Subject: Tethered quick release pin for our folding stall frames

Hello,

We build folding frames for outdoor market stalls. Crews put them up and take them down every day, and the loose bolts at the main joint get lost or left out. We'd like a quick release pin that stays tied to the frame. We need 20,000 a year.

At the joint an arm sits between two cheeks, each 5 mm thick. The stack is 25 mm thick in all and drilled through at 8 H11. The pin may have no more than 0.5 mm of end play. There is 6 mm free beyond the far cheek. On the near side the head may stand 25 mm high and measure 20 mm across, not counting the tether.

One gloved hand must be able to fit and remove it from the near side. Releasing it should take more than 4 N, so that a knock doesn't open it, and no more than 15 N. The crew must see at a glance whether it has locked.

Across the joint, in double shear, it mustn't break below 38 kN. Along its length it mustn't pull out below 1.78 kN, though it may be scrap afterwards. It isn't used for lifting.

The tether goes under an M5 pan-head screw already in the frame, which has thread to spare for 1.5 mm under its head. That screw is up to 150 mm from the pin's hole, and the pin must come right out without undoing it. The tether must take a 100 N tug and must not slip off the pin. Pins swing loose against painted tube in transport, so please keep the whole thing under 30 g.

The frames stand in rain and mud, are packed away wet, and nobody will ever oil them.

Regards,
Frame production

## Design

## What the joint asks

The cheeks put two shear planes in the stack, one 5 mm in from each face. The pin must carry 38 kN there, and 1.78 kN along its axis, both as breaking loads. Everything must work from the near side, dry, with only 6 mm beyond the far cheek.

## Locking from the near side

| Option | Result |
| --- | --- |
| Plain pin and spring clip | Needs a hand at the far cheek. Loses. |
| Balls pushed out by a spring | Holding 1.78 kN takes about 560 N behind each ball, and the user must overcome the same hold. Loses. |
| Balls held out by a solid spindle, moved by a button | The hold doesn't depend on the spring, and a light push frees it. Chosen. |

Two 3 mm balls sit 3.7 mm from the tip. A 3.5 mm cylindrical land holds their centres 3.25 mm off the axis, so they measure 9.50 mm across. The edge of an 8 mm hole meets each ball 1.3 mm above its centre. The grip is 30.2 − 3.7 − 1.3 = 25.2 mm, and the tip stands 5.2 mm past the stack.

Because the land is a cylinder, a pull on the pin has no component that drives the spindle along. In the widest hole, 8.09 mm, 890 N on a ball presses it on the land with 890 × 0.795/1.272 = 556 N. That calls for a hardened spindle.

## Letting go, and locking again dry

Pressing the button 3.1 mm brings a 1.8 mm neck between the balls. They sink 0.85 mm each, to 7.80 mm across, inside the 7.94 mm shank. The land reaches 0.4 mm past the balls' centres, so a slight knock on the button frees nothing.

On release, the neck's ramp must lift the balls without oil. With friction at both the ramp and the hole wall, a ramp at angle a to the axis jams at a friction of tan((90° − a)/2). At 45° that is 0.41, which dry stainless steel can exceed. At 30° it is 0.58, and a fully degreased pin, with friction near 0.6, may stay unlocked. At 20° it is tan 35° = 0.70. I drew it at 20°, which makes the ramp 2.34 mm long. The neck's upper flank lifts nothing, so it is a short one at 45°. With the button fully down, the spindle's end comes level with the tip.

The spring has 0.6 mm wire, 6 mm outside diameter and four active coils. Its rate is 70,000 × 0.6⁴/(8 × 5.4³ × 4) = 1.80 N/mm. From 11 mm free it is fitted at 8 and pressed to 4.9, giving 5.4 and 11.0 N. With its closed ends it is solid at 4.2 mm.

The button stands 2.8 mm above the rim when locked. If the balls are still inside a hole they can't spread, and the button stays within 0.2 mm of the rim. That is the crew's sign.

## A shank that must be both strong and stakeable

The balls are kept in by staking the mouths of their holes, so the shank must be ductile: 304 bright bar, at about 600 MPa tensile. Around the 3.6 mm bore the section is 39.3 mm², which gives 2 × 39.3 × 0.6 × 600 = 28 kN. Even a solid 304 shank would reach only about 36 kN. The hardened spindle adds 2 × 9.6 × 0.6 × 1500 = 17 kN. Its full diameter resumes 9.0 mm from the tip, and the nearer shear plane is at 10 mm, so it counts at both planes. But the two add up only if the soft shank and the hard spindle peak together, which isn't shown, so this shared path stays open. Pins must be broken in double shear before release. If they fall short, the shank needs a steel that can still be staked yet reaches 38,000/(2 × 39.3 × 0.6) = 806 MPa.

## A head that closes over the spring

The spring and the button's flange must be shut inside the head, so the knob is a separate piece. Crimping it on would squeeze the stud's bore, where the spindle has only 0.1 mm of clearance. I screw it on instead, M7 x 0.75, down to a shoulder that also sets the grip. The 6.1 mm flange passes the thread's 6.3 mm core.

A ring or T-handle big enough for gloved fingers breaks the 20 mm limit. A waisted knob fits: 17.2 mm at the rim, 10.2 mm at the waist, with 14 mm under the rim for the fingers. It holds about 1.67 cm³. In steel it would bring the pin to about 32 g, so it is aluminium.

## A tether that can't climb off

A hole in the rim would let the rope twist as the pin turns. A loop in a groove round the rim swivels. The groove's root is 13.5 mm and the 1 mm rope lies fully below the rim. With the ferrule crimped 0.7 mm from the rim, the loop is about 48 mm round. I estimate that working it over from one side needs about 51 mm.

There is about 145 mm of rope between the loops, and the reach from pin axis to screw is about 178 mm. A pin drawn fully out beside a hole 150 mm away needs 157 mm.

The far end is a 1.5 mm tab, bent 28° so that the rope's eye clears the frame. A 100 N pull square to its arm would put 100 × 10.1/(8.8 × 1²/6) = 690 MPa in a 1 mm tab, where the bend meets the pad, and bend it toward the pull. At 1.5 mm that is 100 × 10.1/(8.8 × 1.5²/6) = 306 MPa, against a yield near 515 in quarter-hard 304.

## Pieces and how they are made

| Piece | Material | Process | What it asks of the shape |
| --- | --- | --- | --- |
| Shank | 304 | Turned, cross-drilled, reamed, threaded, ground, passivated; staked at assembly | One ground diameter, thread relief, through bore |
| Knob | 6061-T6 | Turned, tapped, anodised black | Bores and thread open from the base; waist on one radius |
| Button | 304 | Turned, reamed, passivated; swaged at assembly | Blind seat deeper than the stub |
| Spindle | 420 | Turned, hardened, ground, passivated | Each end turned close to the collet |
| Spring | 301 | Coiled, passivated | Closed ends, guided on the button's skirt |
| Tab | 304, quarter-hard | Progressive die, tumbled | Holes clear of the bend |

At 20,000 a year a die for the tab is justified: it pierces, bends and cuts off in one run.

Bought parts are the 440C balls, 7x7 stainless rope of 0.8 mm coated to 1 mm, copper oval ferrules and heat-shrink covers.

## Order of assembly

1. Swage the button onto the spindle.
2. Stand the spring on the shank's end and feed the spindle through it.
3. Screw the knob down over the button with threadlocker.
4. Hold the button down, drop in the balls and stake their mouths.
5. Thread covers and ferrules on the rope, and loop it round the knob and through the tab.
6. Draw the knob's loop snug, crimp the ferrules and shrink the covers.
7. Gauge the pin locked and released, and pull-test samples.

## Check against the brief

| Target | Verdict |
| --- | --- |
| 8 H11 hole, 25 mm stack, play up to 0.5 mm | Met: 7.94 mm shank, about 0.2 mm play |
| 6 mm beyond the far cheek | Met: 5.2 mm |
| Head 25 mm high, 20 mm across | Met: 21.0 and 17.2 mm |
| One gloved hand, near side | To be tested: all is worked from the knob, but a gloved thumb must press a 5.3 mm button nearly level with the rim |
| Release 4 to 15 N | Met on spring force: 5.4 rising to 11.0 N |
| Shows whether it has locked | Met: button 2.8 mm proud, or nearly level |
| 38 kN double shear | To be tested: the shank alone misses at 28 kN; with the spindle the sum is about 45 kN, if both peak together |
| 1.78 kN pull-out | To be tested: the stud's relief sees 1780/17.2 = 104 MPa, but the balls will dent the land and their holes |
| M5 screw, 1.5 mm under its head | Met: 5.3 mm hole, 1.5 mm tab |
| Reach of 150 mm, pin fully out | Met with the tab aimed at the hole: about 178 mm against 157 |
| 100 N tug, loop stays on | To be tested: the tab sees 306 MPa sideways against a yield near 515, and the rope breaks at 400 N, but the ferrules' grip on nylon is unproven |
| Under 30 g | Met: 23 g |
| Rain, mud, no oil | To be tested: the ramp jams at a friction of 0.70, against about 0.6 once degreased, but clean steel can grip harder still and leave the pin unlocked. The bore is open at the tip, but the spindle's 0.1 mm of clearance can hold grit, and 420 and 440C can stain when stored wet |
| Put up and taken down every day | To be tested: wear of the ramp, the staked mouths and the rope at its ferrules isn't worked out, so samples must be cycled |
| 20,000 a year | Not shown yet: the processes suit the number, but the times for staking, crimping and shrinking have to be worked out |

Weak spots in the ball lock that are still open:

- The staked mouth is 0.28 mm narrower than the ball along the pin but only 0.08 mm across it, where the round shank falls away. A lost ball takes its share of the hold with it, so balls must be pushed outward on staked samples, and the punch must turn in more metal at the sides if any come out too easily.
- The 20° ramp lifts the balls at a friction of 0.6, but clean steel can grip harder still, and past 0.70 the pin may stay unlocked. The sunk button shows it, but a frame put up that way can fold on someone, so locking must be tried on degreased pins before release.

design.py (build123d, millimetres) builds the pieces and their assembly, and ends with product, the parts list, where each made piece names the folder of its shop programs. Its other words: bodies: what moves as one, the first standing still; joins: how the copies of a body hold; joints: a tree, each at 0 in the pose drawn; holds_by: the pair that keeps a setting, or hand, or load; flexible: thin and springy; stops: copies that meet at the end of a range; followers: pushed along until they touch; springs: their two ends; order: each copy with the way it comes from, and how far; show: about six seconds of the product at work; stands: false if it is held, hung or bolted down; mounted: what a wall, door or bench holds; set: formed after fitting; slack: loose by nature, but captive; pushed: stays until it is moved on; in_place: wound, tied or threaded where it sits; yearly: how many are made in a year; spec: the ratings, loads, sizes and flows of such a product.

FILE: design.py
"""Push-button ball lock pin, 8 x 25, with a wire rope lanyard and a mounting tab."""
from math import acos, atan2, cos, hypot, radians, sin, sqrt, tan

from build123d import *

# Shank; heights in the product are measured from its tip
SHANK_D = 7.94  # fits a hole of 8 H11 (ISO 286)
KNOB_Z = 30.2  # the shoulder that the knob is screwed against; gives a grip of 25.0 to 25.5
THREAD_D, THREAD_P, STUD_L = 7, 0.75, 7  # M7 x 0.75 (ISO 261), inside the knob
RELIEF_D, RELIEF_W, STUD_EDGE = 5.9, 2 * THREAD_P, 0.5
SHANK_L = KNOB_Z + STUD_L
TIP_L, TIP_D = 1.3, 6.5
BORE_D = 3.6
EDGE = 0.2

# Balls and their staked holes
BALL_D, BALL_Z = 3, 3.7
BALL_HOLE_D = 3.05  # reamed H7, behind the lip
LIP_ANGLE, LIP_PLAY = 20, (BALL_HOLE_D - BALL_D) / 2
STAKE_D, STAKE_DEPTH, STAKE_ANGLE = 3.6, 0.45, 25  # a ring wide and deep enough to yield the lip's metal
BALL_PLAY = LIP_PLAY / sin(radians(LIP_ANGLE))  # outward, until the lip stops it
PULL_OUT = 1780  # newtons on the two balls: a breaking rating, which may dent their seats

# Knob
KNOB_H = 18.2
BASE_D = 11.5
FOOT_D, FOOT_H = 10, 1.1
WAIST_D, WAIST_Z, WAIST_R = 10.2, 8.1, 7
COVE_Z = 5.5  # where the waist's curve begins
RIM_D, RIM_H = 17.2, 4.2
GROOVE_D, GROOVE_W = 13.5, 1.4
RIM_EDGE = 0.15
CHAMBER_D, CHAMBER_H = 6.3, 16  # holds the spring, and is the thread's core hole
TAPPED_L = STUD_L + 2 * THREAD_P
GUIDE_D = 5.5
DISH_D, DISH_DEPTH = 13, 1  # room for the thumb
RIM_Z = KNOB_H - RIM_H
GROOVE_Z = KNOB_H - RIM_H / 2

# Button
STROKE = 3.1
BUTTON_D, BUTTON_PROUD, DOME_H = 5.3, 2.8, 0.9
FLANGE_D, FLANGE_H = 6.1, 1  # passes through the knob's thread
SKIRT_D = 4.5
SEAT_D, SEAT_DEPTH = 2.5, 5  # reamed H7
DRILL_POINT = 118
BUTTON_Z = SHANK_L + STROKE
BUTTON_H = KNOB_Z + KNOB_H + BUTTON_PROUD - BUTTON_Z
SKIRT_H = KNOB_Z + CHAMBER_H - FLANGE_H - BUTTON_Z

# Spindle
SPINDLE_D, SPINDLE_Z = 3.5, 3.1  # level with the shank's tip when pressed
LAND_L = 1  # holds the balls out
NECK_D, NECK_L, RAMP_ANGLE = 1.8, 1.7, 20  # the balls' groove; its ramp lifts them dry up to a friction of 0.70
STUB_D, STUB_L = SEAT_D - 0.02, 3.8  # slips into the button's seat
SWAGE_Z, SWAGE_W, SWAGE_D = 1, 1.2, 2.1  # the stub's groove, which the skirt is swaged into
SWAGE_DENT = 0.1
LEAD_L, LEAD = 0.4, 0.15
SHOULDER_Z = BUTTON_Z - SPINDLE_Z
BALL_TRAVEL = (SPINDLE_D - NECK_D) / 2
RAMP_L = BALL_TRAVEL / tan(radians(RAMP_ANGLE))
BALL_Y = (SPINDLE_D + BALL_D) / 2

# Spring
SPRING_D, SPRING_WIRE, SPRING_COILS, SPRING_FREE = 6, 0.6, 4, 11
SPRING_L = STROKE + SKIRT_H

# Tab; lengths are measured on the flat blank, from the cable's hole
TAB_T = 1.5  # all that the screw's thread can spare
TAB_PITCH = 15
ARM_R, ARM_HOLE_D, ARM_L = 2.5, 2.5, 7.8
PAD_R, PAD_HOLE_D = 5.2, 5.3  # close clearance for an M5 screw (ISO 273)
BEND_ANGLE, BEND_R, BEND_K = 28, 4.25, 0.5
BEND_L = radians(BEND_ANGLE) * (BEND_R + BEND_K * TAB_T)
TAPER = (PAD_R - ARM_R) / TAB_PITCH  # sine of each flank's slope

# Lanyard; a splice has its origin at the ferrule's loop end, and x along the cable's run
CABLE_D = 1
STRAND_Y, TAIL_L = 0.6, 7
LOOP_R = (GROOVE_D + CABLE_D) / 2 + 0.05  # free to swivel
THROAT_X = RIM_D / 2 + 0.7  # crimped this near the rim, the loop is over 2.5 too short to be worked over it from one side
THROAT_R, LOOP_TURN, LOOP_DROOP = 1.5, 22, 1
EYE = [(-3.3, 1.7), (-6.8, 2.5), (-9.2, 1.6)]
EYE_L, EYE_AT, EYE_SLOPE, EYE_LEAN = 10, (-26.9, 6, 23.7), 28.5, 28
RUN = [(32.3, 11, 43.9), (40, 12, 41.2), (47.4, 11.5, 34.3), (50.5, 10, 23.5), (46.6, 8, 13.2),
       (39.1, 7, 6.9), (27.4, 6, 4.3), (14.9, 6, 5.8), (-5, 6, 12)]
TAB_AT, TAB_LEAN = (-35.4, 5.8, 27.9), 50

# Ferrule covers, as shrunk: rows of x, width, height, offset
COVER_WALL = 0.25
BARREL = [(0, 4.2, 2.3, 0), (3.25, 4.8, 2.4, 0), (6.5, 4.2, 2.3, 0)]
NECK = [BARREL[-1], (7.1, 3.5, 2, -0.1), (7.7, 3.3, 2.1, -0.2)]
KNOB_MOUTH = [(-0.4, 3.7, 1.9, 0), BARREL[0]]
TAB_MOUTH = [(-3.3, 5.3, 1.9, 0), (-1.2, 4.1, 1.9, 0), BARREL[0]]
COVER_TAIL = (3.1, 2.7, -0.5), (2.9, 2.8, -STRAND_Y)  # halfway along the tail, and at its end
KNOB_COVER_L, TAB_COVER_L = 16.8, 14.1

KNOB_SPLICE = Pos(Z=KNOB_Z + GROOVE_Z) * Rot(Z=LOOP_TURN) * Rot(Y=LOOP_DROOP) * Pos(X=THROAT_X)
TAB_SPLICE = Pos(EYE_AT) * Rot(Y=EYE_SLOPE) * Rot(X=90 + EYE_LEAN)
TAB_PLACE = Pos(TAB_AT) * Rot(X=-90 - TAB_LEAN) * Rot(Z=90)


def make_shank(staked=True):
    r, bore, stud = SHANK_D / 2, BORE_D / 2, THREAD_D / 2
    with BuildPart() as shank:
        with BuildSketch(Plane.XZ):
            Polygon((bore, 0), (TIP_D / 2, 0), (r, TIP_L), (r, KNOB_Z), (stud, KNOB_Z), (stud, SHANK_L - STUD_EDGE),
                    (stud - STUD_EDGE, SHANK_L), (bore, SHANK_L), align=None)
            with Locations((RELIEF_D / 2, KNOB_Z)):
                Rectangle(r, RELIEF_W, align=Align.MIN, mode=Mode.SUBTRACT)
        revolve(axis=Axis.Z)
        if staked:
            add([Rot(Z=turn) * staked_hole() for turn in (0, 180)], mode=Mode.SUBTRACT)
        else:
            with Locations(Plane.XZ * Pos(Y=BALL_Z)):
                Hole(BALL_HOLE_D / 2)
    return shank.part


def staked_hole():
    """A ball's hole after staking: a ring punch cuts in round it, and its inner flank leans the rim over the ball as a lip."""
    hole, ring, top = BALL_HOLE_D / 2, STAKE_D / 2, SHANK_D / 2 + EDGE
    lip_y, cut_y = BALL_Y + hole * tan(radians(LIP_ANGLE / 2)), SHANK_D / 2 - STAKE_DEPTH
    with BuildPart() as room:
        with BuildSketch(Plane.XY.offset(BALL_Z)):
            Polygon((0, 0), (hole, 0), (hole, lip_y), (hole - (top - lip_y) * tan(radians(LIP_ANGLE)), top), (0, top), align=None)
            Polygon((ring, cut_y), (ring, top), (ring - (top - cut_y) * tan(radians(STAKE_ANGLE)), top), align=None)
        revolve(axis=Axis((0, 0, BALL_Z), (0, 1, 0)))
    return room.part


def waist(z):
    """The point of the knob's waist at height z."""
    return WAIST_D / 2 + WAIST_R - sqrt(WAIST_R ** 2 - (z - WAIST_Z) ** 2), z


def make_knob():
    rim, base = RIM_D / 2, BASE_D / 2
    with BuildPart() as knob:
        with BuildSketch(Plane.XZ) as half:
            with BuildLine():
                Polyline(waist(RIM_Z), (rim, RIM_Z), (rim, KNOB_H), (DISH_D / 2, KNOB_H), (GUIDE_D / 2, KNOB_H - DISH_DEPTH),
                         (GUIDE_D / 2, CHAMBER_H), (CHAMBER_D / 2, CHAMBER_H), (CHAMBER_D / 2, TAPPED_L),
                         (THREAD_D / 2, TAPPED_L), (THREAD_D / 2, 0), (FOOT_D / 2, 0), (base, FOOT_H),
                         (base, COVE_Z - (base - waist(COVE_Z)[0])), waist(COVE_Z))
                ThreePointArc(waist(COVE_Z), waist(WAIST_Z), waist(RIM_Z))
            make_face()
            with Locations((GROOVE_D / 2, GROOVE_Z)):
                Rectangle(rim, GROOVE_W, align=(Align.MIN, Align.CENTER), mode=Mode.SUBTRACT)
            chamfer(half.vertices().group_by(Axis.X)[-1], RIM_EDGE)
        revolve(axis=Axis.Z)
    return knob.part


def make_button(swaged=True):
    r, skirt, flange, seat = BUTTON_D / 2, SKIRT_D / 2, FLANGE_D / 2, SEAT_D / 2
    point = seat / tan(radians(DRILL_POINT / 2))
    with BuildPart() as button:
        with BuildSketch(Plane.XZ):
            with BuildLine():
                Polyline((0, BUTTON_H), (0, SEAT_DEPTH + point), (seat, SEAT_DEPTH), (seat, EDGE), (seat + EDGE, 0),
                         (skirt - EDGE, 0), (skirt, EDGE), (skirt, SKIRT_H), (flange, SKIRT_H), (flange, SKIRT_H + FLANGE_H),
                         (r, SKIRT_H + FLANGE_H), (r, BUTTON_H - DOME_H))
                TangentArc((0, BUTTON_H), (r, BUTTON_H - DOME_H), tangent=(1, 0))
            make_face()
            if swaged:
                with Locations((SWAGE_D / 2, SWAGE_Z)):
                    Rectangle(seat - SWAGE_D / 2, SWAGE_W, align=Align.MIN)
                with Locations((skirt - SWAGE_DENT, SWAGE_Z)):
                    Rectangle(SWAGE_DENT, SWAGE_W, align=Align.MIN, mode=Mode.SUBTRACT)
        revolve(axis=Axis.Z)
    return button.part


def make_spindle():
    r, neck, stub, top = SPINDLE_D / 2, NECK_D / 2, STUB_D / 2, SHOULDER_Z + STUB_L
    with BuildPart() as spindle:
        with BuildSketch(Plane.XZ):
            Polygon((0, 0), (r - EDGE, 0), (r, EDGE), (r, LAND_L), (neck, LAND_L + RAMP_L), (neck, LAND_L + RAMP_L + NECK_L),
                    (r, LAND_L + RAMP_L + NECK_L + BALL_TRAVEL), (r, SHOULDER_Z), (stub, SHOULDER_Z), (stub, top - LEAD_L),
                    (stub - LEAD, top), (0, top), align=None)
            with Locations((SWAGE_D / 2, SHOULDER_Z + SWAGE_Z)):
                Rectangle(r, SWAGE_W, align=Align.MIN, mode=Mode.SUBTRACT)
        revolve(axis=Axis.Z)
    return spindle.part


def make_spring():
    with BuildPart() as spring:
        with BuildSketch():
            Circle(SPRING_D / 2)
            Circle(SPRING_D / 2 - SPRING_WIRE, mode=Mode.SUBTRACT)
        extrude(amount=SPRING_L)
    return spring.part


def make_ball():
    with BuildPart() as ball:
        Sphere(BALL_D / 2)
    return ball.part


def tab_half_width(y):
    return (ARM_R + y * TAPER) / sqrt(1 - TAPER ** 2)


def make_tab():
    def bent(share):
        """Where the blank lies once that share of the bend is made."""
        hinge = Pos(0, ARM_L, TAB_T + BEND_R)
        return hinge * Rot(X=share * BEND_ANGLE) * hinge.inverse() * Pos(Y=-share * BEND_L)

    with BuildSketch() as blank:
        near, far = -ARM_R * TAPER, TAB_PITCH - PAD_R * TAPER
        a, b = tab_half_width(near), tab_half_width(far)
        with BuildLine():
            ThreePointArc((-a, near), (0, -ARM_R), (a, near))
            Line((a, near), (b, far))
            ThreePointArc((b, far), (0, TAB_PITCH + PAD_R), (-b, far))
            Line((-b, far), (-a, near))
        make_face()
        Circle(ARM_HOLE_D / 2, mode=Mode.SUBTRACT)
        with Locations((0, TAB_PITCH)):
            Circle(PAD_HOLE_D / 2, mode=Mode.SUBTRACT)
    arm = split(blank.sketch, Plane.XZ.offset(-ARM_L), Keep.TOP)
    pad = split(blank.sketch, Plane.XZ.offset(-ARM_L - BEND_L), Keep.BOTTOM)
    with BuildPart() as tab:
        for share in (0, 0.25, 0.5, 0.75, 1):
            y = ARM_L + share * BEND_L
            with BuildSketch(Plane(bent(share) * Plane.XZ.offset(-y).location)):
                Rectangle(2 * tab_half_width(y), TAB_T, align=(Align.CENTER, Align.MIN))
        loft()
        extrude(arm, TAB_T, dir=(0, 0, 1))
        extrude(bent(1) * pad, TAB_T, dir=Plane(bent(1)).z_dir)
    return tab.part


def make_cable():
    def knob(x, y):
        return Plane(KNOB_SPLICE).from_local_coords((x, y))

    def tab(x, y):
        return Plane(TAB_SPLICE).from_local_coords((x, y))

    out, back, s = Plane(KNOB_SPLICE).x_dir, Plane(TAB_SPLICE).x_dir, STRAND_Y
    leave = atan2(s + THROAT_R, THROAT_X) + acos((LOOP_R + THROAT_R) / hypot(s + THROAT_R, THROAT_X))
    x, y = LOOP_R * cos(leave) - THROAT_X, LOOP_R * sin(leave)  # where the loop leaves the groove's root
    p, q = -THROAT_R * cos(leave), s + THROAT_R * (1 - sin(leave))  # and where it turns into the ferrule
    eye = [(0, -s), *[(u, -v) for u, v in EYE], (-EYE_L, 0), *EYE[::-1], (0, s)]
    with BuildPart() as cable:
        with BuildLine() as path:
            Line(knob(TAIL_L, s), knob(0, s))
            TangentArc(knob(0, s), knob(p, q), tangent=-out)
            Line(knob(p, q), knob(x, y))
            ThreePointArc(knob(x, y), knob(-THROAT_X - LOOP_R, 0), knob(x, -y))
            Line(knob(x, -y), knob(p, -q))
            TangentArc(knob(0, -s), knob(p, -q), tangent=-out)
            Line(knob(0, -s), knob(KNOB_COVER_L, -s))
            Spline(knob(KNOB_COVER_L, -s), *RUN, tab(TAB_COVER_L, -s), tangents=(out, -back), tangent_scalars=(1, 1))
            Line(tab(TAB_COVER_L, -s), tab(0, -s))
            Spline([tab(*point) for point in eye], tangents=(-back, back), tangent_scalars=(1, 1))
            Line(tab(0, s), tab(TAIL_L, s))
        with BuildSketch(Plane(knob(TAIL_L, s), z_dir=out)):
            Circle(CABLE_D / 2)
        sweep(path=path.wire())
    return cable.part


def oval(rows, inset=0):
    """A solid through flat oval sections along x."""
    with BuildPart() as body:
        for x, width, height, offset in rows:
            with BuildSketch(Plane.YZ.offset(x)):
                with Locations((offset, 0)):
                    SlotOverall(width - 2 * inset, height - 2 * inset)
        loft()
    return body.part


def make_ferrule():  # as crimped
    with BuildPart() as ferrule:
        add(oval(BARREL, COVER_WALL))
        with Locations(Plane.YZ):
            with Locations((-STRAND_Y, 0), (STRAND_Y, 0)):
                Hole(CABLE_D / 2, TAIL_L)
    return ferrule.part


def make_cover(mouth, length):
    tail = [NECK[-1], ((NECK[-1][0] + length) / 2, *COVER_TAIL[0]), (length, *COVER_TAIL[1])]
    with BuildPart() as cover:
        for rows in (mouth, BARREL, NECK, tail):
            add(oval(rows) - oval(rows, COVER_WALL))
    return cover.part


def make_knob_cover():
    return make_cover(KNOB_MOUTH, KNOB_COVER_L)


def make_tab_cover():
    return make_cover(TAB_MOUTH, TAB_COVER_L)


if __name__ == "__main__":
    ball, ferrule = make_ball(), make_ferrule()
    assembly = Compound(children=[
        Location() * make_shank(),  # Shank-1
        Location((0, 0, KNOB_Z)) * make_knob(),  # Knob-1
        Location((0, 0, BUTTON_Z)) * make_button(),  # Button-1
        Location((0, 0, SPINDLE_Z)) * make_spindle(),  # Spindle-1
        Location((0, 0, SHANK_L)) * make_spring(),  # Spring-1
        Location((0, -BALL_Y, BALL_Z)) * ball,  # Ball-1
        Location((0, BALL_Y, BALL_Z)) * ball,  # Ball-2
        Location() * make_cable(),  # Cable-1
        KNOB_SPLICE * ferrule,  # Ferrule-1
        TAB_SPLICE * ferrule,  # Ferrule-2
        KNOB_SPLICE * make_knob_cover(),  # Knob cover-1
        TAB_SPLICE * make_tab_cover(),  # Tab cover-1
        TAB_PLACE * make_tab(),  # Tab-1
    ])

product = {
    "name": "Push-button ball lock pin 8 x 25 with lanyard",
    "yearly": 20000,
    "pieces": {
        "Shank": {"folder": "shank", "material": "stainless steel 304", "finish": "stainless steel", "set": True,
                  "threads": [{"male": True, "d": THREAD_D, "pitch": THREAD_P, "from": [0, 0, SHANK_L], "to": [0, 0, KNOB_Z + RELIEF_W]}]},
        "Knob": {"folder": "knob", "material": "aluminium 6061-T6", "finish": "black anodised",
                 "threads": [{"male": False, "d": THREAD_D, "pitch": THREAD_P, "from": [0, 0, 0], "to": [0, 0, TAPPED_L]}]},
        "Button": {"folder": "button", "material": "stainless steel 304", "finish": "stainless steel", "set": True},
        "Spindle": {"folder": "spindle", "material": "stainless steel 420", "finish": "stainless steel"},
        "Spring": {"folder": "spring", "material": "stainless spring steel 301", "finish": "stainless steel"},
        "Tab": {"folder": "tab", "material": "stainless steel 304, quarter-hard", "finish": "stainless steel"},
        "Ball": {"bought": "BALL 3", "material": "stainless steel 440C", "finish": "stainless steel"},
        "Cable": {"bought": "wire rope 7x7, stainless, 0.8 mm, black nylon coat to 1 mm, breaks at 400 N",
                  "material": "stainless steel 304", "finish": "black plastic", "grams": 0.7, "flexible": True},
        "Ferrule": {"bought": "oval crimp sleeve for 1 mm wire rope, copper", "material": "copper", "finish": "copper", "grams": 0.35},
        "Knob cover": {"bought": "heat-shrink tube 4.8 / 2.4, cut to 17 mm", "material": "polyolefin", "finish": "black plastic",
                       "grams": 0.05, "flexible": True},
        "Tab cover": {"bought": "heat-shrink tube 4.8 / 2.4, cut to 17.5 mm", "material": "polyolefin", "finish": "black plastic",
                      "grams": 0.05, "flexible": True},
    },
    "bodies": {
        "pin": ["Shank-1", "Knob-1"],
        "plunger": ["Button-1", "Spindle-1"],
        "front ball": ["Ball-1"],
        "rear ball": ["Ball-2"],
        "lanyard": ["Cable-1", "Ferrule-1", "Ferrule-2", "Knob cover-1", "Tab cover-1"],  # the rope is limp
        "tab": ["Tab-1"],
    },
    "joins": [
        ["Button-1", "Spindle-1", "crimp"],  # swaged into the stub's groove
        ["Ferrule-1", "Cable-1", "crimp"],
        ["Ferrule-2", "Cable-1", "crimp"],
    ],
    "joints": [
        {"name": "press", "type": "slide", "on": "pin", "moves": "plunger", "at": [0, 0, BUTTON_Z], "axis": [0, 0, -1],
         "range": [0, STROKE]},
        {"name": "front sink", "type": "slide", "on": "pin", "moves": "front ball", "at": [0, -BALL_Y, BALL_Z], "axis": [0, 1, 0],
         "range": [-BALL_PLAY, BALL_TRAVEL], "holds_by": "load"},
        {"name": "rear sink", "type": "slide", "on": "pin", "moves": "rear ball", "at": [0, BALL_Y, BALL_Z], "axis": [0, -1, 0],
         "range": [-BALL_PLAY, BALL_TRAVEL], "holds_by": "load"},
        {"name": "swivel", "type": "hinge", "on": "pin", "moves": "lanyard", "at": [0, 0, KNOB_Z + GROOVE_Z], "axis": [0, 0, 1],
         "holds_by": "hand"},  # the loop turns freely in its groove
        {"name": "dangle", "type": "ball", "on": "lanyard", "moves": "tab", "at": TAB_AT, "axis": [0, 0, 1], "slack": True},
    ],
    "stops": [
        {"joint": "press", "at": 0, "between": ["Button-1", "Knob-1"]},
        {"joint": "press", "at": STROKE, "between": ["Button-1", "Shank-1"]},
        {"joint": "front sink", "at": -BALL_PLAY, "between": ["Ball-1", "Shank-1"]},
        {"joint": "rear sink", "at": -BALL_PLAY, "between": ["Ball-2", "Shank-1"]},
    ],
    "followers": [  # the edge of the receiving hole pushes the balls in, and the spindle's ramp lifts them out
        {"joint": "front sink", "between": ["Ball-1", "Spindle-1"], "pushed": True},
        {"joint": "rear sink", "between": ["Ball-2", "Spindle-1"], "pushed": True},
    ],
    "springs": [{"copy": "Spring-1", "from": ["pin", [0, 0, SHANK_L]], "to": ["plunger", [0, 0, SHANK_L + SPRING_L]]}],
    "order": [
        {"group": "plunger", "steps": [{"put": ["Spindle-1"]}, {"put": ["Button-1"], "from": [0, 0, 1], "travel": 10}]},
        {"put": ["Shank-1"]},
        {"put": ["Spring-1"], "from": [0, 0, 1], "travel": 15},
        {"put": ["@plunger"], "from": [0, 0, 1], "travel": 45},
        {"put": ["Knob-1"], "from": [0, 0, 1], "travel": 25},  # screwed down to the shoulder, with threadlocker
        {"put": ["Ball-1"], "from": [0, -1, 0], "travel": 8},  # each mouth is staked once its ball is in, with the button held down
        {"put": ["Ball-2"], "from": [0, 1, 0], "travel": 8},
        # Covers and ferrules go on the rope before its loops are closed, and are crimped and shrunk last
        {"put": ["Tab-1"], "from": [-1, 0, 0], "travel": 20},  # held ready for the rope's eye
        {"put": ["Cable-1"], "in_place": "wound"},
        {"put": ["Ferrule-1", "Ferrule-2"], "in_place": "threaded"},
        {"put": ["Knob cover-1", "Tab cover-1"], "in_place": "threaded"},
    ],
    "show": 2 * [
        {"move": {"press": STROKE}, "seconds": 1},
        {"move": {"front sink": BALL_TRAVEL, "rear sink": BALL_TRAVEL}, "seconds": 0.6},  # as a hole's edge would push them
        {"move": {"press": 0}, "seconds": 1.4},
    ],
    "stands": False,
    "mounted": ["Tab-1"],  # by the user's M5 screw
    "spec": {
        "grams": 23,
        "loads": [  # the double shear strength of 38 kN is a breaking load, and is left out here
            *[{"on": ball, "newtons": PULL_OUT / 2, "way": [0, 0, -1]} for ball in ("Ball-1", "Ball-2")],
            {"on": "Knob-1", "newtons": 100, "way": [1, 0, 0]},  # a tug on the lanyard
        ],
    },
}
